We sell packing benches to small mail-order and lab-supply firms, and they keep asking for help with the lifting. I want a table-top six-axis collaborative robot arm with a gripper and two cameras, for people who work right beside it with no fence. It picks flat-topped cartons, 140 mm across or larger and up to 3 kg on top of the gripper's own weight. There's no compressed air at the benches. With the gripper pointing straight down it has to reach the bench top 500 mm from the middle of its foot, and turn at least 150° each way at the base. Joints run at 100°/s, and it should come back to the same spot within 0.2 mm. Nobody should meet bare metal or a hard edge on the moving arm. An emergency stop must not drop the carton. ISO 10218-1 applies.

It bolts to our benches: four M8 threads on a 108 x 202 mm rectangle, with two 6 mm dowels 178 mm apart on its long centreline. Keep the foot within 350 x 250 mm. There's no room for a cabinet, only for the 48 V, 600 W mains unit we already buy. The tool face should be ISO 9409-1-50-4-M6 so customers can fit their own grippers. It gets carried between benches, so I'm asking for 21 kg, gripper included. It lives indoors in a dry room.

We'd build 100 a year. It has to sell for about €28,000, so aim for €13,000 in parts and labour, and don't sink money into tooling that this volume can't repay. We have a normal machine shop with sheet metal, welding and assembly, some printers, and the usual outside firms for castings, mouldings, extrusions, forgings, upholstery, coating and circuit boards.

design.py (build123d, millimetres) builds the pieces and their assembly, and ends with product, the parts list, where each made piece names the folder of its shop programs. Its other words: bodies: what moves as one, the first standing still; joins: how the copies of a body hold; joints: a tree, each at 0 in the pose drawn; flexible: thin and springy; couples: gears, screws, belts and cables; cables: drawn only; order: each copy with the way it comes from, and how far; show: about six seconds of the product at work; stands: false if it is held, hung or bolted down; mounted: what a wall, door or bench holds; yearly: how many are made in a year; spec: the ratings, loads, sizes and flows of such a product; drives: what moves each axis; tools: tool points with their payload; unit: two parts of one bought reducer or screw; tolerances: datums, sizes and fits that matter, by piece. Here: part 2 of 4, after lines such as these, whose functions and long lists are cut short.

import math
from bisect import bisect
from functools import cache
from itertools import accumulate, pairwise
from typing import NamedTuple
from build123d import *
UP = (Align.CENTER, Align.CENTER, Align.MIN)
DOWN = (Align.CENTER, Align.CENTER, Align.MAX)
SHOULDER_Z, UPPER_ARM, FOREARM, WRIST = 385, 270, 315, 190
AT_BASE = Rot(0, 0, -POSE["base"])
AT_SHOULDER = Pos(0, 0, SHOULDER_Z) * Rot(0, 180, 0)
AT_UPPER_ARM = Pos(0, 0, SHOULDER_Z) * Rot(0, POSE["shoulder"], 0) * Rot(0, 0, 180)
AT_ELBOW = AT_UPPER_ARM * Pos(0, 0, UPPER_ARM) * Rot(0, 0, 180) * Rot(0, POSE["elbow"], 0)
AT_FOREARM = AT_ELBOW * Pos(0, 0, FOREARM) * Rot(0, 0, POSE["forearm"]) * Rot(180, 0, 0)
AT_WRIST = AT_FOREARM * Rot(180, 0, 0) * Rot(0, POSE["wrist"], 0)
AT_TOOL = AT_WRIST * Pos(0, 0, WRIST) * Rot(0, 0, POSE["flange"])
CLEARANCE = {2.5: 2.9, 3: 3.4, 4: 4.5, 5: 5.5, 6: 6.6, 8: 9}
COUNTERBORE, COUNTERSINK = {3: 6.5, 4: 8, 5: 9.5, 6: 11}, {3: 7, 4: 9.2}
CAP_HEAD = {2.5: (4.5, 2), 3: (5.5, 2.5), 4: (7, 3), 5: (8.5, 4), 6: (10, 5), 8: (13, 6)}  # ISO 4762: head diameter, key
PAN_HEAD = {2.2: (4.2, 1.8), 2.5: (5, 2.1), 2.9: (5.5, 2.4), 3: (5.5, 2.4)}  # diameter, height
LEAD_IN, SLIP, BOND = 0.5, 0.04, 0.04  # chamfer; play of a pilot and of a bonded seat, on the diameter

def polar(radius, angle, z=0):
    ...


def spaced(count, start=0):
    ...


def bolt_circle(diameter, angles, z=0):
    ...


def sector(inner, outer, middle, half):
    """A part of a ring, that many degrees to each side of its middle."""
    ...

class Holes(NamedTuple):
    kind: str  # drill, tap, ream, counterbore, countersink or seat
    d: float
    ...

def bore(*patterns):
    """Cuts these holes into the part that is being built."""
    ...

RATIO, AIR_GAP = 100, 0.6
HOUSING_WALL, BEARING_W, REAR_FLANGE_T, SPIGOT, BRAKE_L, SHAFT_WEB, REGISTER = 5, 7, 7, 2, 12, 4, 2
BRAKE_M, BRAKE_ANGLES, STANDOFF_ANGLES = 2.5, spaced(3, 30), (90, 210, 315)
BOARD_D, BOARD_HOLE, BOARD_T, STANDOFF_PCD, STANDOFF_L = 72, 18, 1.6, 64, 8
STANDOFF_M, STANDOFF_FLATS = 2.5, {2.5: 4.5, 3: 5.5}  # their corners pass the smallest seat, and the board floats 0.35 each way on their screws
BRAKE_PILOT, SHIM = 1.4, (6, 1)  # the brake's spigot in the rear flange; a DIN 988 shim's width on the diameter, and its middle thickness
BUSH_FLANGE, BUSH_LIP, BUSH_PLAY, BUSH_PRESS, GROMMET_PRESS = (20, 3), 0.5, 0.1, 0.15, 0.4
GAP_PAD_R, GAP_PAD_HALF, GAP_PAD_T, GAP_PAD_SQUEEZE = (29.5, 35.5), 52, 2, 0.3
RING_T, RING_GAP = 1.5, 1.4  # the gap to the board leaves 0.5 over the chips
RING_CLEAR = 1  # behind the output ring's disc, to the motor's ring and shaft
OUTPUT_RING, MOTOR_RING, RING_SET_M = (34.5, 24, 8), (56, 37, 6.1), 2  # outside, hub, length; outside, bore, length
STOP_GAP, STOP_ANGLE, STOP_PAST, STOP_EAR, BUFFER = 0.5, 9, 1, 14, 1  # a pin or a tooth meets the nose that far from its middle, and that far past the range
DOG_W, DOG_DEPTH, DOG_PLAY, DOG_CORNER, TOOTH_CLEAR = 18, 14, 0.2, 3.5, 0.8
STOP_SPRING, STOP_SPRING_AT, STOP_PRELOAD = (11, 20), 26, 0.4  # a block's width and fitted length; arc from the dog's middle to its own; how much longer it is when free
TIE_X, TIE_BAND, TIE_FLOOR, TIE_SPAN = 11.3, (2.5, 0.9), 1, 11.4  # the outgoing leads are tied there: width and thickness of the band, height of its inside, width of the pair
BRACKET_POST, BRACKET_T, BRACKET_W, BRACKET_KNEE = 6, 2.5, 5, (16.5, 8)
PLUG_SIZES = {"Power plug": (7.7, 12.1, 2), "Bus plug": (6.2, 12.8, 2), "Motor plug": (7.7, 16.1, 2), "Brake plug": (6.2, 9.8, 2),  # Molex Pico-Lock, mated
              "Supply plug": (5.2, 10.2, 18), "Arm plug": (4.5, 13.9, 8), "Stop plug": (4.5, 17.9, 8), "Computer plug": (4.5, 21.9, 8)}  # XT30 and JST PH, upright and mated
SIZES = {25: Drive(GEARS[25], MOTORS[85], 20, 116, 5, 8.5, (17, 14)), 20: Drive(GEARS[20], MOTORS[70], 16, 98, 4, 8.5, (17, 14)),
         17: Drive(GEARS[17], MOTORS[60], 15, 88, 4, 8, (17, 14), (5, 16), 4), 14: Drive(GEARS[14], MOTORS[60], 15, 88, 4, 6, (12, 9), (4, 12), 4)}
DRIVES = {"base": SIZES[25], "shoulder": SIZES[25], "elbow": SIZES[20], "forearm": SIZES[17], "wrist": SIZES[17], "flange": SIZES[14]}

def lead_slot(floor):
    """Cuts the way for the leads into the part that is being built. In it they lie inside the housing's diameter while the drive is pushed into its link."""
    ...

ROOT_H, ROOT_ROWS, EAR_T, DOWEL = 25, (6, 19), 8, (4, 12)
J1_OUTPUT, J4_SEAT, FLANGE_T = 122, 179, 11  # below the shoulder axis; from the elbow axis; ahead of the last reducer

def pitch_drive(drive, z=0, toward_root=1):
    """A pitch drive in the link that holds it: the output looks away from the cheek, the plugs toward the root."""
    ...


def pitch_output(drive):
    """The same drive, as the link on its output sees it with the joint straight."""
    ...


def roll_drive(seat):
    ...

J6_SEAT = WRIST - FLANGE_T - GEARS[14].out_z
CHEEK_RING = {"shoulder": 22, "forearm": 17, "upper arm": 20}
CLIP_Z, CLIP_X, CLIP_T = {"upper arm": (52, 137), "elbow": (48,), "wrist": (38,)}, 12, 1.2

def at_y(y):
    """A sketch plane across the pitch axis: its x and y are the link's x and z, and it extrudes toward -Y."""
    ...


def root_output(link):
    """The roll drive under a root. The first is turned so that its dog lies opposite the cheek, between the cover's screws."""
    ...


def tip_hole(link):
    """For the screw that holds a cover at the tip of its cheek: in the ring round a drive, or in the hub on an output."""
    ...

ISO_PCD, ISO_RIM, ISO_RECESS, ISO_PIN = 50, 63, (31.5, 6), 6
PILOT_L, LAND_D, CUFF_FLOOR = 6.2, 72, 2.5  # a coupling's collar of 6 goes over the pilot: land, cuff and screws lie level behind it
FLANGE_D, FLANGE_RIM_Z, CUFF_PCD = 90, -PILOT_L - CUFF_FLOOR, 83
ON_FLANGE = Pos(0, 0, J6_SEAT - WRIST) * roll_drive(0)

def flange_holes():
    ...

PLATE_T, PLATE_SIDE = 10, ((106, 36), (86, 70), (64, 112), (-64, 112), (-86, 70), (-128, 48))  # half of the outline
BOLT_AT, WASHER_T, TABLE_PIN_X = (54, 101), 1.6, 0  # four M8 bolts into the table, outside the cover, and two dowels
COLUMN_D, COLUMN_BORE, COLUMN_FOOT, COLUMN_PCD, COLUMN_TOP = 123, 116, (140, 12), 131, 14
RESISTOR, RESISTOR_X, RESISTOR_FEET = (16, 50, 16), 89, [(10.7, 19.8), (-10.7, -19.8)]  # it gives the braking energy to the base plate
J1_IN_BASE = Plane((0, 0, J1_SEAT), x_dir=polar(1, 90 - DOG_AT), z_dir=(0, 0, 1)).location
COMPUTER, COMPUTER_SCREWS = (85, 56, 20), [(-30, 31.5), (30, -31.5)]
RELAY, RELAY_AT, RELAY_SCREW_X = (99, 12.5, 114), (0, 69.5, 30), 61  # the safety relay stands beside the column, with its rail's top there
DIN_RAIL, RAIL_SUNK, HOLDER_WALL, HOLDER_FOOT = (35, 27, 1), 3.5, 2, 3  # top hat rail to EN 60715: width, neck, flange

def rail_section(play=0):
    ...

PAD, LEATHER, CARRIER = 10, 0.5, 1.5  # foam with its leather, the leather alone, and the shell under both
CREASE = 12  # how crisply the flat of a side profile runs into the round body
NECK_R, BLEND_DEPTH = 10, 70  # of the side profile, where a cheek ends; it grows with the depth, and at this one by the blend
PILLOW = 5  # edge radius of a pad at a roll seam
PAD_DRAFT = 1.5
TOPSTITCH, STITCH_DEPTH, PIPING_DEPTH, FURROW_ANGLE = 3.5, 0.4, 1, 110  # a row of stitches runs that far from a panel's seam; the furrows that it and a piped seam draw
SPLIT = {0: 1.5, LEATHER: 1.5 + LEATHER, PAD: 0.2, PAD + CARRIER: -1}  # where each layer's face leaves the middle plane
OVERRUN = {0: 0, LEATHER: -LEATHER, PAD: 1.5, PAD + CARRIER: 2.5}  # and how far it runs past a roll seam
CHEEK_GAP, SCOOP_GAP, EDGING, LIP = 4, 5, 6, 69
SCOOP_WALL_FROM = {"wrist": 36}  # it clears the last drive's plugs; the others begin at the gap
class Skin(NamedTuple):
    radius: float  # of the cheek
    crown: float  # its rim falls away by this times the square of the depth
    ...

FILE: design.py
SKINS = {
    "shoulder": Skin(86, 0.0024, (36.5,), ("upper arm",), ((0, 116, 102), (30, 110, 98), (70, 92, 87), (105, 86, 83), (133, 86, 84)),
                     (((-100, 76), (-40, 78), (10, 80), (45, 76), (78, 64), (99, 46), (109, 18), (111, -5)),), ((91, 47),), (50, -0.5, 115), 40),
    "upper arm": Skin(86, 0.0006, (32.5, 33.5), ("shoulder", "elbow"), ((0, 128, 106), (40, 114, 101), (90, 90, 89), (140, 82, 79), (185, 88, 88), (230, 114, 101), (270, 128, 106)),
                      (((-100, 77), (-40, 79), (10, 80), (50, 76), (85, 63), (110, 44), (122, 18), (124, -5)),
                       ((370, 77), (310, 79), (260, 80), (220, 75), (192, 60), (174, 42), (165, 16), (164, -5))), ((106, 47), (172, 47)), (41, -11, 137)),
    "elbow": Skin(82, 0.0024, (31,), ("upper arm",), ((0, 116, 102), (35, 108, 98), (85, 88, 84), (135, 74, 72), (177, 72, 72)),
                  (((-100, 76), (-40, 78), (10, 79), (50, 74), (85, 60), (112, 38), (125, 16), (128, -5)),), ((104, 45),), (50.5, -0.5, 151.5), 55),
    "forearm": Skin(75, 0.002, (31,), ("wrist",), ((0, 116, 104), (30, 108, 100), (70, 86, 84), (105, 72, 71), (134, 70, 69)),
                    (((-90, 82), (-35, 85), (10, 85), (45, 79), (80, 62), (104, 42), (116, 18), (118, -5)),), ((86, 33),), (38, -0.5, 109)),
    "wrist": Skin(75, 0.002, (32,), ("forearm",), ((0, 116, 102), (30, 108, 99), (70, 86, 84), (105, 73, 72), (139, 69, 69)),
                  (((-90, 79), (-35, 81), (10, 82), (48, 77), (83, 60), (108, 41), (123, 19), (127, -5)),), ((102, 45),), (50.5, -0.5, 132.5)),
}
WAIST_SEAM = 143
SEAMS = {"base": 238, "upper arm": WAIST_SEAM, "elbow": 169, "wrist": 131}  # z of the seam round the upper arm, and of the piping at a roll joint
SCREW_Y, SCREW_HOLE, BOSS_D, TONGUE = -13, 6, 10, (8, 9)
SHELL_HOLE, PILOT, BOSS_FLOOR = 3.4, 2.3, 2.5  # for the 2.9 tapping screws
BASE_ROWS = ((16, 152), (45, 155), (90, 148), (140, 128), (190, 104), (225, 90), (246, 87))  # z, radius of the bell
BASE_FLAT = 92  # its sides, from the middle plane
BASE_PANEL = ((106, 10), (104, 60), (90, 115), (55, 155), (0, 168))  # seam of the grey side panel: x, z
BASE_SCREWS = ((16, 178), (12, 47), (164, 178), (152, 47))  # angle from the front, z
BASE_WINDOW = (46, 78)  # half width and top of the opening for the sockets
CUFF_D, CUFF_FROM, CUFF_TO, CUFF_SEAM = 134, -45, -5, -10.5  # from the flange face
CUFF_SHELL_D, CUFF_RIB = 120, (92, -41.5, -39)  # its bore clears the wrist's corners by 3.5; bore and z of the rib that stiffens it
CUFF_RING, BASE_RING = (127, 2.5), (162, 142, 1)  # the rings in two roll seams, the cuff's of rubber and the base's bright: outside and thickness; outside, bore and thickness
CUFF_RING_BORE = CUFF_SHELL_D + 0.2


def between(rows, z, column):
    """A column of the rows at z, on a smooth curve that never overshoots them."""
    zs, values = [r[0] for r in rows], [r[column] for r in rows]
    rates = [(b - a) / (q - p) for a, b, p, q in zip(values, values[1:], zs, zs[1:])]
    slopes = [0, *(2 * p * q / (p + q) if p * q > 0 else 0 for p, q in zip(rates, rates[1:])), 0]
    k = min(max(bisect(zs, z) - 1, 0), len(rates) - 1)
    step = zs[k + 1] - zs[k]
    t = min(max((z - zs[k]) / step, 0), 1)
    return (1 + 2 * t) * (1 - t) ** 2 * values[k] + t * t * (3 - 2 * t) * values[k + 1] + t * (1 - t) * step * ((1 - t) * slopes[k] - t * slopes[k + 1])


def inset_row(rows, z, column, inset):
    """The same, that far under the surface."""
    return between(rows, z, column) - inset * math.hypot(1, (between(rows, z + 8, column) - between(rows, z - 8, column)) / 16)


def keyhole(z, radius, flare, neck_r, inset):
    """Half width of the side profile: the round cheek, its neck, and the slope that the next link swings against."""
    sin, cos, along = math.sin(math.radians(flare)), math.cos(math.radians(flare)), math.sqrt(radius * (radius + 2 * neck_r))
    neck_x, neck_z = along * sin + neck_r * cos, along * cos - neck_r * sin
    if z < neck_z * (radius - inset) / (radius + neck_r):
        return math.sqrt((radius - inset) ** 2 - z * z)
    if z < neck_z + (neck_r + inset) * sin:
        return neck_x - math.sqrt((neck_r + inset) ** 2 - (z - neck_z) ** 2)
    return (z * sin - inset) / cos


def pillow(distance, inset):
    """How far a pad draws in at that distance from a roll seam."""
    return 0 if inset or distance >= PILLOW else (PILLOW - distance) ** 2.5 / PILLOW ** 1.5 * 0.7


def quarter(z, wide, deep, flat_x, flat_y, inset):
    """Points of a quarter section, from the middle plane to the crown: an oval, cut to flats with soft creases."""
    fine = []
    for k in range(91):
        c, s, r = math.cos(math.radians(k)), math.sin(math.radians(k)), deep
        for _ in range(6):  # the flats are crowned, so the radius is found by turns
            r = (math.hypot(c / wide, s / (deep - SPLIT[inset])) ** CREASE + abs(c / flat_x(r * s)) ** CREASE + (s / (flat_y - SPLIT[inset])) ** CREASE) ** (-1 / CREASE)
        fine.append((r * c, r * s))
    lean = math.tan(math.radians(PAD_DRAFT)) / fine[0][0]
    fine = [Vector(x * (1 - lean * y), -y - SPLIT[inset], z) for x, y in fine]
    run = [0, *accumulate((b - a).length for a, b in zip(fine, fine[1:]))]
    spots = [(bisect(run, s := run[-1] * k / 10) - 1, s) for k in range(1, 10)]
    return [fine[0], *(fine[i] + (fine[i + 1] - fine[i]) * ((s - run[i]) / (run[i + 1] - run[i])) for i, s in spots), Vector(0, fine[-1].Y, z)]


def link_quarter(link, z, inset):
    skin = SKINS[link]
    length, blend = skin.rows[-1][0], skin.blend * (inset < PAD)
    flat = lambda y: min(keyhole(d, skin.radius - skin.crown * y * y, flare, NECK_R + blend * (y / BLEND_DEPTH) ** 4, inset) for d, flare in zip((z, length - z), skin.flare))
    edge = pillow(length - z, inset) if len(skin.flare) == 1 else 0
    return quarter(z, inset_row(skin.rows, z, 1, inset) - edge, inset_row(skin.rows, z, 2, inset) - edge, flat, math.inf, inset)


def base_quarter(z, inset):
    edge = pillow(min(z - BASE_ROWS[0][0], BASE_ROWS[-1][0] - z), inset)
    radius = inset_row(BASE_ROWS, z, 1, inset) - edge
    return quarter(z, radius, radius, lambda y: math.inf, BASE_FLAT - inset - edge, inset)


def stations(start, end, step):
    count = round((end - start) / step)
    return [start + (end - start) * k / count for k in range(count + 1)]


def rib(points):
    """The curve through a quarter section's points: it leaves the middle plane with its draft and is level at the crown."""
    step = (points[1] - points[0]).length
    return Edge.make_spline(points, [(points[1] - points[0]).normalized() * step * 0.3 + Vector(-0.026, -1, 0) * step * 0.7, Vector(-step, 0, 0)], parameters=list(range(len(points))), scale=False)


def half_section(points):
    other = [Vector(-p.X, p.Y, p.Z) for p in points]
    return Wire([rib(points), rib(points).mirror(Plane.YZ), Edge.make_line(other[0], points[0])])


def barrel(points, way):
    """The round end of a cheek: its quarter section turned half a turn about the pitch axis."""
    hub = Vector(0, points[0].Y, points[0].Z)
    return Solid.revolve(Face(Wire([rib(points), Edge.make_line(points[-1], hub), Edge.make_line(hub, points[0])])), 180, Axis(hub, (0, way, 0)))


def under_leather(section, z, span):
    """The points of a quarter section, each moved in by the leather's thickness, square to the slope over that span."""
    before, points, after = section(z - span / 2), section(z), section(z + span / 2)
    beside = [points[0], *points, Vector(-points[-2].X, points[-2].Y, z)]
    normals = [(b - a).cross(q - p).normalized() for a, b, p, q in zip(before, after, beside, beside[2:])]
    first, *rest = [p - Vector(n.X, n.Y) * (LEATHER / (1 - n.Z ** 2)) for p, n in zip(points, normals)]
    return [Vector(first.X, -SPLIT[LEATHER], z), *rest]


@cache
def body(link, inset=0):
    """Half of a link's outer form, on the side of its cheek, or the same form that far under the surface."""
    edge, axes, depth = PILLOW * (inset < PAD), pitch_axes(link), inset * (inset >= PAD)
    form = lambda z: base_quarter(z, depth) if link == "base" else link_quarter(link, z, depth)
    section = lambda z: under_leather(form, z, 6 if any(abs(z - axis) < SKINS[link].radius for axis in axes) else 0.8) if inset == LEATHER else form(z)
    past = OVERRUN[inset] * (len(axes) < 2)
    if link == "base":
        start, end = BASE_ROWS[0][0], BASE_ROWS[-1][0]
        runs = [stations(start + edge, end - edge, 12), stations(start - past, start + edge, 1.7)] if edge else [stations(start - past, end + past, 12)]
    else:
        start, end, edge = 0, SKINS[link].rows[-1][0], edge * (len(axes) < 2)
        runs = [stations(start, end - edge if edge else end + past, 5.5)]
    runs += [stations(end - PILLOW, end + past, 1.7)] * bool(edge)
    parts = [Solid.make_loft([half_section(section(z)) for z in run]) for run in runs] + [barrel(section(z), 1 if z == 0 else -1) for z in axes]
    joints = [*axes, *[start + edge] * (link == "base" and edge > 0), *[end - edge] * (edge > 0)]
    between_parts = lambda face: any(abs(face.center().Z - z) < 1e-4 and all(abs(v.Z - z) < 1e-4 for v in face.vertices()) for z in joints)
    return Solid(Shell([face for part in parts for face in part.faces() if not between_parts(face)]))


def pitch_axes(link):
    return () if link == "base" else (0, UPPER_ARM)[:len(SKINS[link].flare)]


def scoop(link, k, grow=0, start=-5, end=125):
    """The room round a neighbour's cheek, between two depths: it follows the crown of that cheek's rim."""
    other, z, away = SKINS[SKINS[link].neighbours[k]], pitch_axes(link)[k], 2 * k - 1
    with BuildPart() as room:
        with BuildSketch(Plane.YZ):
            with BuildLine():
                rim = [(-y, z + away * (other.radius + SCOOP_GAP + grow - other.crown * y * y)) for y in (start, (start + end) / 2, end)]
                Spline(*rim)
                Polyline(rim[-1], (-end, z), (-start, z), rim[0])
            make_face()
        revolve(axis=Axis((0, 0, z), (0, 1, 0)))
        if other.crown > SKINS[link].crown:  # else a skin of this link's own cheek would be left round the scoop
            with BuildSketch(at_y(-start)):
                with BuildLine():
                    lip = [(x, z - away * (LIP + grow + abs(x) / 3)) for x in (-100, 0, 100)]
                    ThreePointArc(*lip)
                    Polyline(lip[-1], (100, z + away * 100), (-100, z + away * 100), lip[0])
                make_face()
            extrude(amount=end - start, dir=(0, -1, 0))
    return room.part.solid()


def swing_room(link, cheek):
    """What the neighbour's cheek needs: a gap beside this link's cheek, a scoop out of its other half."""
    if link == "base":
        return [Solid.make_box(60, 2 * BASE_WINDOW[0], BASE_WINDOW[1], Plane((-BASE_ROWS[1][1] - 10, -BASE_WINDOW[0], 0)))]
    if cheek:
        return [Solid.make_cylinder(SKINS[link].radius + SCOOP_GAP, 5 + CHEEK_GAP, Plane((0, 5, z), x_dir=(0.6, 0, -0.8 if z == 0 else 0.8), z_dir=(0, -1, 0))) for z in pitch_axes(link)]
    return [scoop(link, k) for k in range(len(pitch_axes(link)))]


@cache
def seam_room(link, k, grow):
    """All that lies on the grey side of a panel's seam."""
    with BuildPart() as room:
        if link == "base":
            with BuildSketch(Plane.XZ.offset(-8)):
                with BuildLine():
                    side = [(x + grow * (x > 0), z + grow * (z > PLATE_T)) for x, z in BASE_PANEL]
                    Spline(*side, *[(-x, z) for x, z in side[-2::-1]])
                    Line(side[0], (-side[0][0], side[0][1]))
                make_face()
            extrude(amount=200)
        else:
            seam = [(-y - grow * (y > 0), z + grow * (1 - 2 * k)) for z, y in SKINS[link].panels[k]]
            with BuildSketch(Plane.YZ):
                with BuildLine():
                    Spline(*seam)
                    Polyline(seam[-1], (seam[-1][0], seam[0][1]), seam[0])
                make_face()
            extrude(amount=160, both=True)
    return room.part.solid()


def outside(link):
    return [face for face in body(link).faces().filter_by(GeomType.PLANE, reverse=True) if face.center().Y < -PAD]


def trace(link, room):
    """Points along the line where the wall of a room meets the outside of a cover."""
    line = Wire.combine([edge for wall in room.faces() for edge in Shell(outside(link)).intersect(wall) or []], 0.01).sort_by(SortBy.LENGTH)[-1]
    edges = [(edge, math.ceil(edge.length / 4)) for edge in line.order_edges()]
    return [edge @ (k / count) for edge, count in edges for k in range(count)] + [edges[-1][0] @ 1]


def run_out(points):
    """The points of a line, with one more beyond each end."""
    return [points[0] * 2 - points[1], *points, points[-1] * 2 - points[-2]]


@cache
def scoop_rim(link, k, grow):
    """All that lies on the scoop's side of its rim, seen from the front."""
    rim, z = trace(link, scoop(link, k, grow)), pitch_axes(link)[k] + 110 * (2 * k - 1)
    line = run_out([Vector(p.Y, p.Z) for p in sorted(rim, key=lambda p: -p.Y) if p.X < -12 or abs(p.X) < 0.1])
    with BuildPart() as room:
        with BuildSketch(Plane.YZ):
            with BuildLine():
                Spline(*line)
                Polyline(line[-1], (-125, line[-1].Y), (-125, z), (line[0].X, z), line[0])
            make_face()
        extrude(amount=150, both=True)
    return room.part.solid()


def panel_room(link, cheek, k):
    """Round a scoop the panel runs on as a narrow edging."""
    with BuildPart() as room:
        add(seam_room(link, k, 0))
        if link != "base" and not cheek:
            add(scoop_rim(link, k, EDGING))
    return room.part.solid()


@cache
def stitch_lines(link):
    """Each row of stitches: planes along it that lie on the leather, and the depth of its furrow. A panel's runs on the grey side of its seam, and at the base on the blue side."""
    rooms = [(seam_room(link, k, TOPSTITCH if link == "base" else -TOPSTITCH), STITCH_DEPTH) for k in range(panel_count(link))]
    rooms += [(Solid.make_box(400, 400, 400, Plane((-200, -200, z))), PIPING_DEPTH) for name, z in SEAMS.items() if name == link]
    lines, faces = [], [(face, face.bounding_box()) for face in outside(link)]
    for room, depth in rooms:
        points = trace(link, room)
        normals = [next(face for face, box in faces if all(a - 0.01 < v < b + 0.01 for a, v, b in zip(box.min, p, box.max))).normal_at(p) for p in points]
        points = run_out(run_out(points))
        lines.append(([Plane(p, x_dir=n.cross(after - before), z_dir=n) for before, p, after, n in zip(points, points[1:], points[2:], run_out(normals))], depth))
    return lines


def furrow(planes, depth):
    """A shallow V along a row of stitches."""
    half = (depth + 0.6) * math.tan(math.radians(FURROW_ANGLE / 2))
    rails = [Edge.make_spline([plane.from_local_coords(corner) for plane in planes], parameters=list(range(len(planes)))) for corner in ((half, 0, 0.6), (0, 0, -depth), (-half, 0, 0.6))]
    walls = [Face.make_surface_from_curves(a, b) for a, b in zip(rails, rails[1:] + rails[:1])]
    return Solid(Shell([*walls, *[Face(Wire.make_polygon([rail @ end for rail in rails])) for end in (0, 1)]])).fix()


def tip_seat(link):
    """With the two ear screws, this one holds a cover at three points"""
    hole = tip_hole(link)
    return Plane(hole.places[0], z_dir=-Vector(hole.way)).offset(BOSS_FLOOR + 1.5)


def cover_screws(link):
    """The seat of each screw that shows as a small hole in a pad; +Z points out of the cover."""
    if link == "base":
        return [Plane(polar(COLUMN_D / 2 + BOSS_FLOOR + 1.5, -a, z), z_dir=polar(1, -a)) for a, z in BASE_SCREWS]
    seats = [Plane((way * (x + BOSS_FLOOR), SCREW_Y, z), z_dir=(way, 0, 0)) for z, x in SKINS[link].screws for way in (1, -1)]
    return seats + [tip_seat(link)]


def screw_ways(link, cheek):
    return [Solid.make_cylinder(SCREW_HOLE / 2, 130, seat) for seat in cover_screws(link)] if cheek or link == "base" else []


def cheek_gaps(link, gap, grow=0):
    """Takes a cover back to that far from the middle plane, round each pitch axis."""
    reach = SKINS[link].radius + grow
    return [Solid.make_box(400, 10, 200, Plane((-200, -gap - grow, z - reach if z else reach - 200))) for z in pitch_axes(link)]


def openings(link, cheek):
    """What is cut out of the leather. Its turn-in round a scoop and round the sockets is left off"""
    if link != "base":
        return screw_ways(link, cheek) if cheek else [*[scoop_rim(link, k, 0) for k in range(panel_count(link))], *cheek_gaps(link, SPLIT[LEATHER] + 0.2)]
    with BuildPart() as window:
        with BuildSketch(at_y(5)):
            with BuildLine():
                side = [(-base_quarter(z, 0)[2].X, z) for z in stations(BASE_ROWS[0][0] + PILLOW, BASE_WINDOW[1], 10)]
                Spline(*side)
                Polyline(side[-1], (-200, BASE_WINDOW[1]), (-200, 0), (side[0][0] + 0.7 * side[0][1], 0), side[0])
            make_face()
        extrude(amount=2 * BASE_WINDOW[0])
    return [window.part.solid(), *screw_ways(link, cheek)]


def largest(part):
    return part.solids().sort_by(SortBy.VOLUME)[-1]


def sided(shape, cheek):
    """Covers are drawn on the side of the cheek; the other half is the mirror image."""
    return shape if cheek else shape.mirror(Plane.XZ)


@cache
def quilted(link, inset):
    """The solid form of half a cover, over its leather or under it, with the furrows of its seams."""
    with BuildPart() as form:
        add(body(link, inset), clean=False)
        add([furrow(planes, depth + 1.1 * inset) for planes, depth in stitch_lines(link)], mode=Mode.SUBTRACT, clean=False)
    return largest(form.part)


def cushion(link, cheek, inset):
    with BuildPart() as form:
        add(quilted(link, inset), clean=False)
        if cheek and link != "base":
            add(cheek_gaps(link, CHEEK_GAP, inset), mode=Mode.SUBTRACT, clean=False)
    return largest(form.part)


@cache
def leather(link, cheek):
    """The sewn skin of half a cover: it is stretched over the pad, turned in round its edges and bonded down to the shell."""
    with BuildPart() as skin:
        add(cushion(link, cheek, 0), clean=False)
        add(openings(link, cheek), mode=Mode.SUBTRACT, clean=False)
        add([cushion(link, cheek, LEATHER), body(link, PAD)], mode=Mode.SUBTRACT, clean=False)
    return largest(skin.part)


def panel_count(link):
    return 1 if link == "base" else len(SKINS[link].panels)


def pad_room(link, cheek):
    return cheek_gaps(link, CHEEK_GAP, LEATHER) if cheek and link != "base" else swing_room(link, cheek)


def make_pad(link, cheek=True):
    """One foam pad lies under all the leather of half a cover, whose seams sink into it"""
    with BuildPart() as pad:
        add(body(link, LEATHER), clean=False)
        add([body(link, PAD), *pad_room(link, cheek), *screw_ways(link, cheek)], mode=Mode.SUBTRACT, clean=False)
    return sided(largest(pad.part), cheek)


def make_skin(link, cheek=True):
    """The blue synthetic leather. Its seams are drawn without their thread and allowances"""
    with BuildPart() as skin:
        add(leather(link, cheek or link == "base"), clean=False)
        add([panel_room(link, cheek, k) for k in range(panel_count(link))], mode=Mode.SUBTRACT, clean=False)
    return sided(largest(skin.part), cheek)


def make_panel(link, cheek=True, k=0):
    """A grey panel, sewn edge to edge to the blue leather."""
    with BuildPart() as panel:
        add(leather(link, cheek), clean=False)
        add(panel_room(link, cheek, k), mode=Mode.INTERSECT, clean=False)
    return sided(largest(panel.part), cheek)


@cache
def make_shell(link, cheek=True):
    """Carrier under the pads, with the wall of its scoop and the bosses and tongues for its screws"""
    bosses, tongues, holes = [], [], []
    for seat in cover_screws(link) if cheek or link == "base" else []:
        floor = BOSS_FLOOR + 1.5 * (link == "base" or abs(seat.z_dir.Z) > 0.5)
        bosses.append(Solid.make_cylinder(BOSS_D / 2, 130, seat.offset(-floor)))
        holes += [Solid.make_cylinder(SCREW_HOLE / 2 + 0.2, 130, seat), Solid.make_cylinder(SHELL_HOLE / 2, floor + 2, seat.offset(-floor - 1))]
    if link == "base":
        bosses += [Plane(s.origin, x_dir=(0, 0, 1), z_dir=s.z_dir) * Solid.make_box(26, 2.4, 110, Plane((0, -1.2, 22))) for s in cover_screws(link) if s.origin.Z < 100]  # gussets
        holes += [Solid.make_box(18, 100, PLATE_T + 11, Plane((way * BOLT_AT[0] - 9, -150, 0))) for way in (1, -1)]  # it is drawn off over the table bolts' heads
    else:
        ear_x, ear_y, ear_z = SKINS[link].ear
        tip = tip_seat(link)
        bosses += [Plane(tip.origin, x_dir=(0, -1, 0), z_dir=tip.z_dir) * Solid.make_box(30, 2.4, 110, Plane((0, -1.2, -2)))] * cheek  # gusset
        bosses += [scoop(link, k, CARRIER, SCOOP_WALL_FROM.get(link, SCOOP_GAP), 123) for k in range(len(pitch_axes(link))) if not cheek]
        for way in (1, -1):
            if cheek:
                post = Plane((way * ear_x, ear_y, ear_z), z_dir=(0, -1, 0))
                bosses.append(Solid.make_cone(4, 12, 100, post))
                holes.append(Solid.make_cylinder(PILOT / 2, 11, post.offset(-1)))
                continue
            for z, x in SKINS[link].screws:
                bosses.append(Solid.make_box(60, 24, TONGUE[1], Plane((x - TONGUE[0] if way > 0 else TONGUE[0] - x - 60, -20, z - TONGUE[1] / 2))))
                tongues.append(Solid.make_box(TONGUE[0] - 0.4, 22, TONGUE[1] - 0.8, Plane((x - TONGUE[0] + 0.4 if way > 0 else -x, -4, z - TONGUE[1] / 2 + 0.4))))
                holes.append(Solid.make_cylinder(PILOT / 2, 12, Plane((way * (x + 1), -SCREW_Y, z), z_dir=(-way, 0, 0))))
    if link == "wrist":  # a notch for the eye of the last lead bracket
        holes.append(Solid.make_cylinder(8, 50, Plane((0, 0, J6_SEAT + SIZES[14].board_z - BOARD_T - BRACKET_POST - BRACKET_T), z_dir=(1, 0, 0))))
    with BuildPart() as room:
        add(body(link, PAD + CARRIER), clean=False)
        add(bosses, mode=Mode.SUBTRACT, clean=False)
    with BuildPart() as shell:
        add(body(link, PAD), clean=False)
        add([*room.part.solids(), *swing_room(link, cheek)], mode=Mode.SUBTRACT, clean=False)
        if tongues:
            add(tongues, clean=False)
        add(holes, mode=Mode.SUBTRACT, clean=False)
    return sided(shell.part.solids().sort_by(SortBy.VOLUME)[-1], cheek)


def make_long_shell(upper):
    """The upper arm's carrier is longer than the printer's room, and is made in two that butt at the waist"""
    with BuildPart() as shell:
        add(make_shell("upper arm"), clean=False)
        split(bisect_by=Plane.XY.offset(WAIST_SEAM), keep=Keep.TOP if upper else Keep.BOTTOM)
    return shell.part


def cuff_form(inset, piped=True):
    """The cuff's padding, over its leather or under it. It is widest in the middle."""
    r, inner, back, front = CUFF_D / 2 - inset, CUFF_SHELL_D / 2, CUFF_FROM + inset, CUFF_TO - inset
    with BuildPart() as form:
        with BuildSketch(Plane.XZ) as section:
            Polygon((inner, back), (r - 1, back), (r, (back + front) / 2), (r - 1.5, front), (inner, front), align=None)
            fillet([v for v in section.vertices() if r - 3 < v.X < r - 0.5], PILLOW - 1 - inset)
            if piped:
                with Locations((CUFF_D / 2 - 1 - PIPING_DEPTH - 1.1 * inset, CUFF_SEAM)):
                    Polygon((0, 0), *[tuple(polar(3, way * FURROW_ANGLE / 2))[:2] for way in (-1, 1)], align=None, mode=Mode.SUBTRACT)
        revolve(axis=Axis.Z)
    return form.part


def make_cuff_pad():
    return cuff_form(LEATHER, piped=False)


def make_cuff_skin():
    with BuildPart() as skin:
        add(cuff_form(0))
        add(cuff_form(LEATHER), mode=Mode.SUBTRACT)
    return skin.part


def make_cuff_shell():
    """Cup under the cuff; its front rim is the black ring behind the tool. Pushed hard, its rib meets the drive's round collar before its back rim can reach a corner."""
    with BuildPart() as shell:
        tube(CUFF_SHELL_D, CUFF_SHELL_D - 2 * CARRIER, CUFF_FROM - CUFF_RING[1], CUFF_TO)
        tube(CUFF_SHELL_D, *CUFF_RIB)
        tube(CUFF_SHELL_D, LAND_D + PRINT_PLAY, FLANGE_RIM_Z, -PILOT_L)
        tube(ADAPTER_D, CUFF_SHELL_D - 2 * CARRIER, CUFF_TO, -0.5)
        with Locations(*bolt_circle(CUFF_PCD, spaced(3), -PILOT_L)):
            CounterSinkHole(SHELL_HOLE / 2, COUNTERSINK[3] / 2, CUFF_FLOOR, 90)
    return shell.part


def make_cuff_ring():
    return make_bush(CUFF_RING[0], CUFF_RING_BORE, CUFF_RING[1])


def base_ring_outline():
    with BuildSketch() as outline:
        Circle(BASE_RING[0] / 2)
        Circle(BASE_RING[1] / 2, mode=Mode.SUBTRACT)
        split(bisect_by=at_y(-SPLIT[PAD]))
    return outline.sketch


def make_base_ring():
    """A half of it lies on the rim of each base shell, and comes off with it."""
    with BuildPart() as ring:
        extrude(base_ring_outline(), BASE_RING[2], (0, 0, 1))
    return ring.part


# ---------------------------------------------------------------- tool: z = 0 on the flange, +X toward the heads
ADAPTER_D, ADAPTER_T, ADAPTER_BOSS = 124, 8, (110, 92, 26)
COLLAR_D, COLLAR_TO, BODY_D, BODY_TO, BODY_WALL, PRINT_PLAY = 130, 30, 118, 60, 4, 0.4
COLLAR_SCREWS, COLLAR_SCREW_Z = spaced(3, -64), 19
HATCHES, HATCH = spaced(2, -83), (28, 32, 60, 61.5)  # width, z from, z to, radius of its face
HATCH_SCREWS, HATCH_PILOT = [polar(59, a, BODY_TO) + polar(way * 6.5, a + 90) for a in HATCHES for way in (1, -1)], 1.8
PORT_AT, PORT, HEADER_R, HEADER, PIN_PITCH = 17, (14, 40, 64), 61, (2.5, 10.2, 4), 2.54  # the block with four pins: angle; width, z from, radius; the header's place and size
SLEEVE_ROOT, SLEEVE_WALL, SLEEVE_TO, SLEEVE_RIPPLES, SLEEVE_RISE, SLEEVE_SEAT = 56, 3.5, 89, 4, 2, 1.6
END_RING, END_TO = (124, 93), 100
FACE_PLATE, FACE_Z, FACE_PCD = (112, 1.5), 95.6, 100
SEAL = (120, 108, 5)  # outside, bore, thickness; the work squeezes it by 2 and comes to rest on the end ring
FACE_HOLES = [polar(r, a) for r, n in ((0, 1), (14, 6), (28, 12), (42, 18)) for a in spaced(n)]
FACE_HOLE = 7
BLEED_D, BLEED_Z, BLEED_ANGLES = 2, 93, (100, 120)  # these holes in the end ring let cooling air through the blower while the work shuts the face
BLOWER, BLOWER_SCREWS, INLET_D = (70, 24), bolt_circle(56, spaced(3, 26)), 26
LIMITER_D = 9  # metal sleeves take the preload of the flange screws
SERVICE_HOLE, LEAD_HOLE = (30, 46), 6  # angle and z where the white lead leaves
TOOL_SOCKET, TOOL_PLUG = (9, 12), (9, 22)  # diameter and length
HEAD, HEAD_T, LID_T, HEAD_PITCH, HEAD_TILT = 40, 21, 5, 62, 10
HEAD_ROOM, CAMERA_BOARD, LENS_D = 31, 34.6, 14
CONE, CONE_RIBS, CONE_RIB = (17, 11, 21), 8, (2, 0.7)  # radius at the lid, at the tip, length; its ribs' number, width and height
EARS, EAR_D, EAR_FROM, EAR_LID = [(-13, -23), (23, 13)], 7.5, 6, 2.6
GLAND_AT, GLAND_BOSS, GLAND_THREAD = (-7, -5), (15, 4), 10
HEAD_FLOOR, GLAND_SHANK = 3, 11
RAIL, RAIL_Z, RAIL_SCREWS, FOOT_PLATE = 8, (10, 21), (-10, 10), (69, 38, 2, 39)
SPINE, RAIL_WALL, FOOT_SCREWS = (12, 1), 9, [(y, z) for y in (-8, 8) for z in (12, 26)]  # the rail is thicker and deeper behind the heads
HANK_D, TAPE_D, TAPE_L, TIE_SIZE = 3.5, 7, 78, (28, 15, 3.6)
ON_HEADS = [Pos(102, 0, 2) * Rot(0, -HEAD_TILT, 0) * Pos(k * HEAD_PITCH, 0, 0) for k in range(2)]
TOOL_HOLES = {
    "inserts": [Holes("drill", 5, 12, tuple(polar(-1, a)), [polar(ADAPTER_BOSS[0] / 2 + 1, a, COLLAR_SCREW_Z)]) for a in COLLAR_SCREWS],
    "blower": Holes("drill", SHELL_HOLE + PRINT_PLAY, BODY_WALL, (0, 0, -1), [p + (0, 0, BODY_TO) for p in BLOWER_SCREWS]),
    "hatch": Holes("drill", HATCH_PILOT, 8, (0, 0, -1), HATCH_SCREWS),
    "face": Holes("drill", PILOT, FACE_Z - SLEEVE_TO, (0, 0, -1), bolt_circle(FACE_PCD, spaced(4, 45), FACE_Z)),
    "bleeds": [Holes("drill", BLEED_D, 17, tuple(polar(-1, a)), [polar(END_RING[0] / 2, a, BLEED_Z)]) for a in BLEED_ANGLES],
    "foot": Holes("drill", PILOT, 14, (-1, 0, 0), [Vector(FOOT_PLATE[0], y, z) for y, z in FOOT_SCREWS]),
    "rail": Holes("drill", PILOT, RAIL_WALL - 1, (0, -1, 0), [Vector(x, HEAD / 2, HEAD_T / 2) for x in RAIL_SCREWS]),
}


def make_tool_adapter():
    with BuildPart() as adapter:
        Cylinder(ADAPTER_D / 2, ADAPTER_T, align=UP)
        Cylinder(ADAPTER_BOSS[0] / 2, ADAPTER_BOSS[2], align=UP)
        chamfer(adapter.edges().sort_by(Axis.Z)[-1], 1)
        with Locations((0, 0, ADAPTER_T)):
            Cylinder(ADAPTER_BOSS[1] / 2, ADAPTER_BOSS[2], align=UP, mode=Mode.SUBTRACT)
        Cylinder((ISO_RECESS[0] - PRINT_PLAY) / 2, ISO_RECESS[1] - 2, align=DOWN)  # pilot of ISO 9409-1
        Hole(TOOL_PLUG[0] / 2 + 3.5)
        bore(flange_holes()["tool"]._replace(kind="drill", d=LIMITER_D, way=(0, 0, 1)), flange_holes()["tool pin"]._replace(kind="drill", d=ISO_PIN + 0.2, depth=ADAPTER_T, way=(0, 0, 1)), *TOOL_HOLES["inserts"])
    return adapter.part


def sleeve_seat(z):
    """Groove for an end of the sleeve, cut into the part that is being built."""
    with Locations((0, 0, z)):
        groove = Cylinder(SLEEVE_ROOT + 0.2, 2 * SLEEVE_SEAT, mode=Mode.PRIVATE) - Cylinder(SLEEVE_ROOT - SLEEVE_WALL - 0.2, 2 * SLEEVE_SEAT, mode=Mode.PRIVATE)
    add(groove, mode=Mode.SUBTRACT)


def make_tool_body():
    width, start, end, reach = HATCH
    with BuildPart() as tool:
        with Locations((0, 0, ADAPTER_T)):
            Cylinder(COLLAR_D / 2, COLLAR_TO - ADAPTER_T, align=UP)
            Cylinder(BODY_D / 2, BODY_TO - ADAPTER_T, align=UP)
        for angle in HATCHES:
            with Locations(Rot(0, 0, angle) * Pos(reach, 0, start)):
                Box(8, width, end - start, align=(Align.MAX, Align.CENTER, Align.MIN))
                with Locations((0, 0, end - start - 6)):
                    Box(1.2, width, 0.8, mode=Mode.SUBTRACT)
        with Locations(Rot(0, 0, PORT_AT) * Pos(PORT[2], 0, BODY_TO)):
            Box(8, PORT[0], BODY_TO - PORT[1], align=(Align.MAX, Align.CENTER, Align.MAX))
        with Locations(Rot(0, 0, PORT_AT) * Pos(HEADER_R, 0, BODY_TO - HEADER[2] - 1)):
            Box(HEADER[0] + PRINT_PLAY, HEADER[1] + PRINT_PLAY, 10, align=UP, mode=Mode.SUBTRACT)
            with Locations(((HEADER[0] + PRINT_PLAY) / 2, 0)):
                Box(12, 6, 10, align=(Align.MAX, Align.CENTER, Align.MAX), mode=Mode.SUBTRACT)  # way for its lead
        with Locations((0, 0, ADAPTER_T)):
            Cylinder((ADAPTER_BOSS[0] + PRINT_PLAY) / 2, BODY_TO - BODY_WALL - ADAPTER_T, align=UP, mode=Mode.SUBTRACT)
        Hole(INLET_D / 2)
        sleeve_seat(BODY_TO)
        for angle in COLLAR_SCREWS:
            with Locations(Plane(polar(COLLAR_D / 2 - 0.3, angle, COLLAR_SCREW_Z), z_dir=polar(1, angle))):
                CounterSinkHole(CLEARANCE[4] / 2, 4.5, 12, 90)
        for angle in range(186, 236, 8):  # the blower's exhaust
            with Locations(Rot(0, 0, angle) * Pos(BODY_D / 2 - 2, 0, (COLLAR_TO + BODY_TO) / 2 - 1)):
                Box(8, 4, 16, mode=Mode.SUBTRACT)
        bore(TOOL_HOLES["blower"], TOOL_HOLES["foot"], TOOL_HOLES["hatch"], Holes("drill", LEAD_HOLE + 0.2, 8, tuple(polar(-1, SERVICE_HOLE[0])), [polar(BODY_D / 2 + 1, SERVICE_HOLE[0], SERVICE_HOLE[1])]))
    return tool.part

def sleeve_line(wall):
    """Radius and z along the rippled sleeve, that far under its outside."""
    count = 4 * SLEEVE_RIPPLES
    return [(SLEEVE_ROOT - wall + SLEEVE_RISE * (1 - math.cos(k * math.pi / 2)) / 2, BODY_TO + 1 + (SLEEVE_TO - BODY_TO - 2) * k / count) for k in range(count + 1)]


def sleeve_body(wall, past=0):
    ends = BODY_TO - SLEEVE_SEAT - past, SLEEVE_TO + SLEEVE_SEAT + past
    line = sleeve_line(wall)
    with BuildPart() as form:
        with BuildSketch(Plane.XZ):
            with BuildLine():
                Spline(*line, tangents=((0, 1), (0, 1)))
                Polyline(line[-1], (line[-1][0], ends[1]), (0, ends[1]), (0, ends[0]), (line[0][0], ends[0]), line[0])
            make_face()
        revolve(axis=Axis.Z)
    return form.part


def make_tool_sleeve():
    """Lets the end ring tilt onto the work."""
    with BuildPart() as sleeve:
        add(sleeve_body(0))
        add(sleeve_body(SLEEVE_WALL, 1), mode=Mode.SUBTRACT)
    return sleeve.part


def make_end_ring():
    with BuildPart() as ring:
        with Locations((0, 0, SLEEVE_TO)):
            Cylinder(END_RING[0] / 2, END_TO - SLEEVE_TO, align=UP)
        chamfer(ring.edges().filter_by(GeomType.CIRCLE), 0.5)
        Hole(END_RING[1] / 2)
        sleeve_seat(SLEEVE_TO)
        tube(FACE_PLATE[0] + 2 * PRINT_PLAY, 0, FACE_Z, END_TO, Mode.SUBTRACT)
        tube(SEAL[0] + PRINT_PLAY, 0, FACE_Z + FACE_PLATE[1], END_TO, Mode.SUBTRACT)
        bore(TOOL_HOLES["face"], *TOOL_HOLES["bleeds"])
    return ring.part


def make_suction_seal():
    with BuildPart() as seal:
        tube(*SEAL[:2], 0, SEAL[2])
    return seal.part


def make_face_plate():
    with BuildPart() as plate:
        with BuildSketch():
            Circle(FACE_PLATE[0] / 2)
            with Locations(*FACE_HOLES):
                Circle(FACE_HOLE / 2, mode=Mode.SUBTRACT)
            with Locations(*bolt_circle(FACE_PCD, spaced(4, 45))):
                Circle(SHELL_HOLE / 2, mode=Mode.SUBTRACT)
        extrude(amount=FACE_PLATE[1])
    return plate.part


def make_head_bracket():
    face, width, start, end = FOOT_PLATE
    low = (Align.MIN, Align.MIN, Align.MIN)
    with BuildPart() as bracket:
        with Locations((face, 0, start)):
            Box(12, width, end - start, align=(Align.MAX, Align.CENTER, Align.MIN))
        with Locations(ON_HEADS[0] * Pos(-36, -15, RAIL_Z[0])):
            Box(15.5, 15 + HEAD / 2 + SPINE[0], 15, align=low)
        with Locations(ON_HEADS[0] * Pos(-36, HEAD / 2, SPINE[1])):
            Box(HEAD_PITCH + 36 + RAIL_SCREWS[1] + 5, SPINE[0], RAIL_Z[1] - SPINE[1], align=low)
        with Locations(ON_HEADS[0] * Pos(-30, HEAD / 2, RAIL_Z[0])):
            Box(HEAD_PITCH + 57, RAIL, RAIL_Z[1] - RAIL_Z[0], align=low)
        with Locations((face, 2, RAIL_Z[1] + 1)):
            Box(4, width - 4, 4, rotation=(0, 45, 0))  # fills the corner at the foot
        Cylinder((COLLAR_D + PRINT_PLAY) / 2, 200, mode=Mode.SUBTRACT)
        bore(TOOL_HOLES["foot"]._replace(d=SHELL_HOLE), TOOL_HOLES["foot"]._replace(d=SCREW_HOLE + 0.4, depth=20, way=(1, 0, 0)),
             *[TOOL_HOLES["rail"]._replace(d=SHELL_HOLE, depth=SPINE[0] + 1, way=(0, 1, 0)).moved(head) for head in ON_HEADS])
    return bracket.part


def ears(start, end):
    with BuildSketch(Plane.XY.offset(start)) as sketch:
        for x, y in EARS:
            with Locations((x - math.copysign(2, x) * (abs(x) > HEAD / 2), y - math.copysign(2, y) * (abs(y) > HEAD / 2))):
                SlotCenterToCenter(4, EAR_D, rotation=90 * (abs(y) > HEAD / 2))
    extrude(sketch.sketch, end - start)


def make_head_case():
    with BuildPart() as case:
        with BuildSketch():
            RectangleRounded(HEAD, HEAD, 3)
        extrude(amount=HEAD_T)
        chamfer(case.edges().group_by(Axis.Z)[0], 1.5)
        ears(EAR_FROM, HEAD_T)
        with Locations(GLAND_AT):
            Cylinder(GLAND_BOSS[0] / 2, GLAND_BOSS[1], align=DOWN)
            Cylinder((GLAND_THREAD + PRINT_PLAY) / 2, 12, mode=Mode.SUBTRACT)
        with Locations((0, 0, HEAD_T)):
            with Locations((0, HEAD / 2 - RAIL_WALL)):
                Box(HEAD_ROOM, (HEAD_ROOM + HEAD) / 2 - RAIL_WALL, HEAD_T - HEAD_FLOOR, align=(Align.CENTER, Align.MAX, Align.MAX), mode=Mode.SUBTRACT)
            Box(HEAD_ROOM, HEAD_ROOM, 3 * BOARD_T, align=DOWN, mode=Mode.SUBTRACT)
            Box(CAMERA_BOARD + PRINT_PLAY, CAMERA_BOARD + PRINT_PLAY, BOARD_T, align=DOWN, mode=Mode.SUBTRACT)
        bore(Holes("drill", SHELL_HOLE, HEAD_T, (0, 0, -1), [Vector(x, y, HEAD_T) for x, y in EARS]), TOOL_HOLES["rail"])
    return case.part


def make_head_lid():
    with BuildPart() as lid:
        with BuildSketch():
            RectangleRounded(HEAD, HEAD, 3)
        extrude(amount=LID_T)
        ears(0, EAR_LID)
        with Locations((0, 0, LID_T)):
            Cone(CONE[0], CONE[1], CONE[2], align=UP)
        for angle in spaced(CONE_RIBS, 180 / CONE_RIBS):
            with BuildSketch(Plane.XZ.rotated((0, 0, angle))):
                Polygon((0, LID_T), (CONE[0] + CONE_RIB[1], LID_T), (CONE[1] + CONE_RIB[1], LID_T + CONE[2]), (0, LID_T + CONE[2]), align=None)
            extrude(amount=CONE_RIB[0] / 2, both=True)
        Cone(CONE[0] - 2, LENS_D / 2 + 0.3, CONE[2], align=UP, mode=Mode.SUBTRACT)
        Hole(LENS_D / 2 + 0.3)
        bore(Holes("drill", SHELL_HOLE, LID_T, (0, 0, 1), [Vector(x, y, 0) for x, y in EARS]), Holes("drill", SCREW_HOLE + 0.4, LID_T, (0, 0, 1), [Vector(x, y, EAR_LID) for x, y in EARS]))
    return lid.part


# ---------------------------------------------------------------- bought parts
def tube(outside, inside, z_from, z_to, mode=Mode.ADD):
    """A plain ring, added to the part that is being built."""
    with BuildSketch(Plane.XY.offset(min(z_from, z_to))) as ring:
        Circle(outside / 2)
        if inside:
            Circle(inside / 2, mode=Mode.SUBTRACT)
    extrude(ring.sketch, abs(z_to - z_from), mode=mode)


def hexagon(flats, z_from, z_to, mode=Mode.ADD):
    with BuildSketch(Plane.XY.offset(min(z_from, z_to))) as section:
        RegularPolygon(flats / 2, 6, major_radius=False)
    extrude(section.sketch, abs(z_to - z_from), mode=mode)


def make_reducer_housing(gear):
    with BuildPart() as case:
        tube(gear.body_d, 0, -gear.depth, gear.out_z - REGISTER - 1)
        chamfer(case.edges().filter_by(GeomType.CIRCLE), 0.8)
        tube(gear.flange_d, 0, 0, gear.flange_t)
        with PolarLocations(gear.pcd / 2, gear.screws):
            Hole((gear.m + 0.5) / 2)
        tube(gear.out_d + 0.9, 0, 2, gear.out_z, Mode.SUBTRACT)  # the output turns in here, on its crossed rollers
        Hole(gear.shaft_d / 2 + 0.45)
    return case.part


def make_reducer_output(gear):
    with BuildPart() as disc:
        tube(gear.out_d, 0, 2.3, gear.out_z)
        chamfer(disc.edges().filter_by(GeomType.CIRCLE), 0.5)
        with Locations((0, 0, gear.out_z)):
            with Locations(*bolt_circle(gear.out_pcd, gear.out_angles)):
                Hole(gear.out_m / 2, 1.5 * gear.out_m)
            Cylinder(gear.shaft_d / 2 + 2.5, 2, mode=Mode.SUBTRACT)  # seat of the shaft's seal
        Hole(gear.shaft_d / 2 + 0.45)
    return disc.part


def make_reducer_input(gear):
    low = gear.out_z + 1 - gear.length
    with BuildPart() as shaft:
        tube(gear.shaft_d, gear.bore, low, gear.out_z + 1)
        tube(gear.in_d, gear.bore, low, -gear.depth - 0.4)
        with Locations((0, 0, low)):
            with PolarLocations(gear.in_pcd / 2, 6):
                Cylinder(1.5, 4.5, align=UP, mode=Mode.SUBTRACT)
    return shaft.part


def make_stator_stack(motor):
    with BuildPart() as stack:
        tube(motor.d, motor.gap_d, -motor.stack, 0)
        with PolarLocations(motor.gap_d / 2, 18):
            Box(2.4, 1.2, motor.stack, align=DOWN, mode=Mode.SUBTRACT)  # slot mouths
    return stack.part


def make_stator_windings(motor):
    tall, outer, inner = (motor.length - motor.stack) / 2, motor.d - 2 * motor.rim, motor.gap_d + 2.6
    with BuildPart() as windings:
        tube(outer, inner, 0, tall)
        tube(outer, inner, -motor.stack, -motor.stack - tall)
        ends = windings.edges().filter_by(GeomType.CIRCLE).group_by(Axis.Z)
        chamfer(ends[0] + ends[-1], tall * 0.3)
    return windings.part


def make_rotor(motor):
    outer = motor.gap_d / 2 - AIR_GAP
    with BuildPart() as rotor:
        tube(2 * outer, motor.bore, 2, -motor.stack - 2)
        with PolarLocations(outer, 20):
            Box((outer - motor.bore / 2) * 1.1, 0.5, 3 * motor.stack + 9, mode=Mode.SUBTRACT)  # between the magnets
    return rotor.part


def make_bearing_ring(motor, inner):
    bore_d, outside = motor.bearing
    middle = (bore_d + outside) / 2
    with BuildPart() as ring:
        tube(*((middle - 0.3, bore_d) if inner else (outside, middle + 0.3)), 0, -BEARING_W)
        chamfer(ring.edges().filter_by(GeomType.CIRCLE), 0.3)
    return ring.part


def make_brake_body(motor):
    outside = motor.d + 2 * HOUSING_WALL - 0.5
    with BuildPart() as brake:
        tube(outside, motor.bearing[0] + 1, 0, -BRAKE_L)
        tube(motor.bearing[1] - 4 - SLIP / 2, motor.bearing[1] - 8, 0, BRAKE_PILOT)
        tube(motor.d - 3, 0, -1.5, -4.5, Mode.SUBTRACT)  # room of the friction disc
        tube(outside + 1, outside - 1, -4.5, -5, Mode.SUBTRACT)  # gap behind the armature
        lead_slot(motor.d / 2 - 0.5)
        bore(Holes("drill", CLEARANCE[BRAKE_M], BRAKE_L, (0, 0, -1), bolt_circle(motor.d + HOUSING_WALL, BRAKE_ANGLES)),
             Holes("drill", STANDOFF_M, 6.5, (0, 0, 1), bolt_circle(STANDOFF_PCD, STANDOFF_ANGLES, -BRAKE_L)))
    return brake.part


def make_brake_disc(motor):
    with BuildPart() as disc:
        tube(motor.bearing[0] + 0.4, motor.bearing[0] - 1, -0.5, -7)
        tube(motor.d - 5, motor.bearing[0] - 1, -1.7, -4.3)
    return disc.part


def ring_set_hole(motor):
    return Holes("drill", RING_SET_M, 3.2, (-1, 0, 0), [Vector((motor.bearing[0] - 1) / 2 + 3, 0, (RING_T + RING_CLEAR + MOTOR_RING[2]) / 2)])


def make_motor_ring(motor):
    """Its poles face -Z. It is set on the shaft with a depth gauge, and comes off again for the brake."""
    outside, inside, length = MOTOR_RING
    with BuildPart() as ring:
        tube(outside, inside, 0, RING_T)
        tube(motor.bearing[0] + 5, motor.bearing[0] - 1, RING_T, length)
        tube(inside, 0, 0, RING_T + RING_CLEAR, Mode.SUBTRACT)
        bore(ring_set_hole(motor))
    return ring.part


def make_output_ring(drive):
    outside, hub_d, length = OUTPUT_RING
    with BuildPart() as ring:
        tube(outside, 0, 0, RING_T)
        tube(hub_d, 0, RING_T, length)
        Hole(drive.tube_end / 2)
        tube(BUSH_FLANGE[0] + 0.8, 0, 0, BUSH_FLANGE[1] - RING_GAP + 0.6, Mode.SUBTRACT)
    return ring.part


def make_plug(name):
    """Board header with its keyed plug."""
    with BuildPart() as plug:
        Box(*PLUG_SIZES[name], align=UP)
        chamfer(plug.edges().filter_by(Axis.Z).group_by(Axis.Y)[0], 1.2)
    return plug.part


def make_grommet():
    """Slit from each hole, so that it goes round the leads after they are threaded; the slits are not drawn."""
    with BuildPart() as grommet:
        tube(SIZES[25].tube[0] + 2, 0, 0, 2)
        tube(SIZES[25].tube[1] + GROMMET_PRESS, 0, 0, -6)
        for _, d, _, side in HARNESS:
            with Locations((0, side)):
                Hole(d / 2)
    return grommet.part


def make_standoff(m, length):
    with BuildPart() as post:
        hexagon(STANDOFF_FLATS[m], 0, length)
        tube(m, 0, 0, -6)
        tube(m, 0, length - 4.8, length, Mode.SUBTRACT)
    return post.part


def make_shim(drive):
    return make_bush(drive.tube_end + SHIM[0], drive.tube_end, SHIM[1])


def make_lead_tie():
    (width, thick), height = TIE_BAND, BRACKET_POST + BRACKET_T - TIE_FLOOR
    with BuildPart() as tie:
        with BuildSketch(Plane.YZ):
            with Locations((0, TIE_FLOOR + height / 2)):
                RectangleRounded(TIE_SPAN + 2 * thick, height + 2 * thick, thick)
                Rectangle(TIE_SPAN, height, mode=Mode.SUBTRACT)
        extrude(amount=width / 2, both=True)
        with Locations((0, 0, TIE_FLOOR + height)):
            Box(4.5, 4.5, 3.8, align=UP)
    return tie.part


def make_stop_spring():
    """Drawn at its free length."""
    with BuildPart() as block:
        Box(STOP_SPRING[0], STOP_SPRING[1] + STOP_PRELOAD, DOG_DEPTH, align=UP)
    return block.part


def make_gap_pad():
    """Drawn at its free thickness."""
    with BuildPart() as pad:
        extrude(sector(*GAP_PAD_R, 0, GAP_PAD_HALF), GAP_PAD_T, (0, 0, 1))
    return pad.part


def make_safety_relay():
    length, width, height = RELAY
    with BuildPart() as relay:
        with Locations((0, 0, -RAIL_SUNK)):
            Box(length, width, height, align=UP)
        extrude(rail_section(6.6), width, both=True, mode=Mode.SUBTRACT)  # its spring foot
        with Locations(*[(way * length / 2, 0, height - RAIL_SUNK) for way in (1, -1)]):
            Box(24, width, 24, mode=Mode.SUBTRACT)  # steps of the terminals
    return relay.part


def make_pin_header():
    with BuildPart() as header:
        Box(*HEADER, align=UP)
        with GridLocations(0, PIN_PITCH, 1, 4):
            Cylinder(0.7, HEADER[2] + 2.5, align=UP)
    return header.part


def make_screw(kind, d, length):
    with BuildPart() as screw:
        tube(d, 0, 0, -length)
        if kind == "TAPPING":
            with Locations((0, 0, -length)):
                Cylinder(d, 2.3, align=UP, mode=Mode.SUBTRACT)
                Cone(0.3, d / 2, 2.3, align=UP)
        if kind == "ISO4762":
            tube(CAP_HEAD[d][0], 0, 0, d)
            hexagon(CAP_HEAD[d][1], 0.45 * d, d, Mode.SUBTRACT)
        elif kind == "ISO10642":
            Cone(d / 2, 1.12 * d, 0.62 * d, align=DOWN)
            hexagon(d / 2 + 0.5, -d / 2, 0, Mode.SUBTRACT)
        elif kind == "ISO4026":
            hexagon(0.9, -1.17, 0, Mode.SUBTRACT)
        else:  # pan head with a cross recess
            head_d, head_h = PAN_HEAD[d]
            tube(head_d, 0, 0, head_h)
            fillet(screw.edges().sort_by(Axis.Z)[-1], 1)
            with Locations((0, 0, head_h)):
                Box(d, 0.7, head_h, mode=Mode.SUBTRACT)
                Box(0.7, d, head_h, mode=Mode.SUBTRACT)
    return screw.part


def make_table_bolt():
    """M8 x 25. The part of its shank that is in the table is left off"""
    return make_screw("ISO4762", 8, PLATE_T + WASHER_T)


def make_dowel(d, length):
    with BuildPart() as pin:
        tube(d, 0, 0, length)
        chamfer(pin.edges().filter_by(GeomType.CIRCLE), d / 10)
    return pin.part


def make_nut(d, flats, height):
    with BuildPart() as nut:
        hexagon(flats, 0, height)
        Hole(d / 2)
    return nut.part


def make_insert():
    with BuildPart() as insert:
        tube(5, 4, 0, -6)
    return insert.part


def make_bush(outside, inside, length):
    with BuildPart() as bush:
        tube(outside, inside, 0, length)
    return bush.part


def make_buffer(drive):
    return make_bush(drive.pin[0] + 2 * BUFFER, drive.pin[0], drive.pin_out)


def make_cable_clip():
    """Its screw stands at the origin; the harness runs along Y under its bow."""
    with BuildPart() as clip:
        with BuildSketch(Plane.XZ):
            with Locations((4, 0)):
                Rectangle(11, CLIP_T, align=(Align.MAX, Align.MIN))
            with Locations((-CLIP_X, 0)):
                Rectangle(10.6 + 2 * CLIP_T, 5.2 + CLIP_T, align=(Align.CENTER, Align.MIN))
                Rectangle(10.6, 5.2, align=(Align.CENTER, Align.MIN), mode=Mode.SUBTRACT)
        extrude(amount=4, both=True)
        Hole(SHELL_HOLE / 2)
    return clip.part


def make_socket():
    with BuildPart() as socket:
        tube(16, 0, 0, -14)
        hexagon(19, 0, 3)
        tube(12, 0, 3, 13)
        tube(9, 0, 5, 13, Mode.SUBTRACT)
    return socket.part


def make_fuse_holder():
    with BuildPart() as holder:
        tube(16, 0, 0, -14)
        tube(12, 0, -14, -20)
        tube(19, 0, 0, 3)
        tube(15, 0, 3, 12)
        with Locations((0, 0, 12)):
            Box(15, 1.5, 4, mode=Mode.SUBTRACT)  # slot in the cap
    return holder.part


def make_button():
    with BuildPart() as button:
        tube(16, 0, 0, -14)
        tube(18, 0, 0, 1.8)
        tube(12.4, 12, 0.8, 1.8, Mode.SUBTRACT)
    return button.part


def make_resistor():
    width, length, height = RESISTOR
    with BuildPart() as resistor:
        Box(width, length, height, align=UP)
        chamfer(resistor.edges().filter_by(Axis.Y).group_by(Axis.Z)[-1], 3)
        with Locations(*RESISTOR_FEET):
            Box(7.6, 10, 2, align=UP)
            Hole(SHELL_HOLE / 2)
    return resistor.part


def make_tool_socket():
    with BuildPart() as socket:
        tube(TOOL_SOCKET[0] - BOND, 0, 0, -TOOL_SOCKET[1])
        tube(6.1, 0, 0, -6.5, Mode.SUBTRACT)
    return socket.part


def make_tool_plug():
    with BuildPart() as plug:
        tube(6, 0, 0, -6)
        tube(TOOL_PLUG[0], 0, 0, TOOL_PLUG[1])
        chamfer(plug.edges().sort_by(Axis.Z)[-1], 2)
    return plug.part


def make_computer():
    with BuildPart() as computer:
        Box(*COMPUTER, align=UP)
        with Locations(*[(x, 0.9 * y) for x, y in COMPUTER_SCREWS]):
            Box(8, 14, 2, align=UP)
        with Locations((0, 0, COMPUTER[2])):
            with GridLocations(0, 6, 1, 8):
                Box(COMPUTER[0] - 10, 3, 4, mode=Mode.SUBTRACT)  # cooling grooves
        with Locations(*COMPUTER_SCREWS):
            Hole(SHELL_HOLE / 2)
    return computer.part


def make_blower():
    with BuildPart() as blower:
        tube(BLOWER[0], 0, 0, -BLOWER[1])
        tube(INLET_D, 10, 0, -12, Mode.SUBTRACT)
        with Locations(Rot(0, 0, 206) * Pos(BLOWER[0] / 2, 0, -BLOWER[1] / 2)):
            Box(24, 22, 16)
            with Locations((10, 0, 0)):
                Box(20, 19, 13, mode=Mode.SUBTRACT)
        bore(Holes("drill", 3, 6, (0, 0, -1), BLOWER_SCREWS))
    return blower.part


def make_camera():
    with BuildPart() as camera:
        Box(CAMERA_BOARD, CAMERA_BOARD, BOARD_T, align=DOWN)
        Box(15, 15, 6, align=UP)
        tube(LENS_D, 0, 0, LID_T + CONE[2] + 3)
        with Locations((0, 0, LID_T + CONE[2] + 3)):
            Cone(3, 6, 2, align=DOWN, mode=Mode.SUBTRACT)
    return camera.part


def make_gland():
    with BuildPart() as gland:
        tube(GLAND_THREAD, 0, 0, -GLAND_SHANK)
        hexagon(12, 0, 3)
        tube(10, 0, 3, 5)
        hexagon(12, 5, 11)
        with Locations((0, 0, 11)):
            Cone(6, 4, 3, align=UP)
        Hole(2.1)
    return gland.part


def make_usb_plug():
    with BuildPart() as plug:
        Cone(2.5, 4, 6, align=UP)
        with BuildSketch(Plane.XY.offset(6)):
            RectangleRounded(15, 8, 2)
        extrude(amount=17)
    return plug.part


def make_usb_shell():
    with BuildPart() as shell:
        with Locations((0, 0, 23)):
            Box(12, 4.5, 12, align=UP)
            Box(11.4, 3.9, 12, align=UP, mode=Mode.SUBTRACT)
    return shell.part


def make_cable_tie():
    length, width, depth = TIE_SIZE
    with BuildPart() as tie:
        with BuildSketch():
            SlotOverall(length + 2, width + 2)
            SlotOverall(length, width, mode=Mode.SUBTRACT)
        extrude(amount=depth / 2, both=True)
        with Locations((-length / 2 - 3, 0, 0)):
            Box(5.2, 5, 6)
    return tie.part


def tape_path():
    with BuildLine() as path:
        straight = Line((0, 0), (0, TAPE_L))
        JernArc(straight @ 1, straight % 1, 14, -30)
    return path.wire()


def make_tape():
    """Wound along one lead of the hank, up to its plug."""
    with BuildPart() as tape:
        with BuildSketch(Plane.XZ):
            Circle(TAPE_D / 2)
            Circle(HANK_D / 2, mode=Mode.SUBTRACT)
        sweep(path=tape_path())
    return tape.part


# ---------------------------------------------------------------- where everything goes
PLACES, BODIES, JOINS, ORDER, CABLES, DRIVE_PARTS = {}, {"base": []}, [], [], [], {}
FLIP = Rot(180, 0, 0)
LINKS = {"base": AT_BASE, "shoulder": AT_SHOULDER, "upper arm": AT_UPPER_ARM, "elbow": AT_ELBOW, "forearm": AT_FOREARM, "wrist": AT_WRIST, "tool": AT_TOOL}


class Joint(NamedTuple):
    on: str
    moves: str
    held: Location  # the drive in the link that holds it
    output: Location  # and in the link that it turns
    axis: tuple  # in the link that it turns
    mount: tuple  # metal under the mounting screws, and their length

    at = property(lambda self: LINKS[self.on] * self.held)
    turned = property(lambda self: LINKS[self.moves] * self.output)


JOINTS = {
    "base": Joint("base", "shoulder", J1_IN_BASE, root_output("shoulder"), (0, 0, -1), (COLUMN_TOP, 25)),
    "shoulder": Joint("shoulder", "upper arm", pitch_drive(DRIVES["shoulder"]), pitch_output(DRIVES["shoulder"]), (0, -1, 0), (CHEEK_RING["shoulder"], 30)),
    "elbow": Joint("upper arm", "elbow", pitch_drive(DRIVES["elbow"], UPPER_ARM, -1), pitch_output(DRIVES["elbow"]), (0, 1, 0), (CHEEK_RING["upper arm"], 30)),
    "forearm": Joint("elbow", "forearm", roll_drive(J4_SEAT), root_output("forearm"), (0, 0, -1), (ROOT_H, 35)),
    "wrist": Joint("forearm", "wrist", pitch_drive(DRIVES["wrist"]), pitch_output(DRIVES["wrist"]), (0, 1, 0), (CHEEK_RING["forearm"], 25)),
    "flange": Joint("wrist", "tool", roll_drive(J6_SEAT), ON_FLANGE, (0, 0, 1), (ROOT_H, 35)),
}


def point(frame, *xyz):
    return (frame * Pos(*xyz)).position
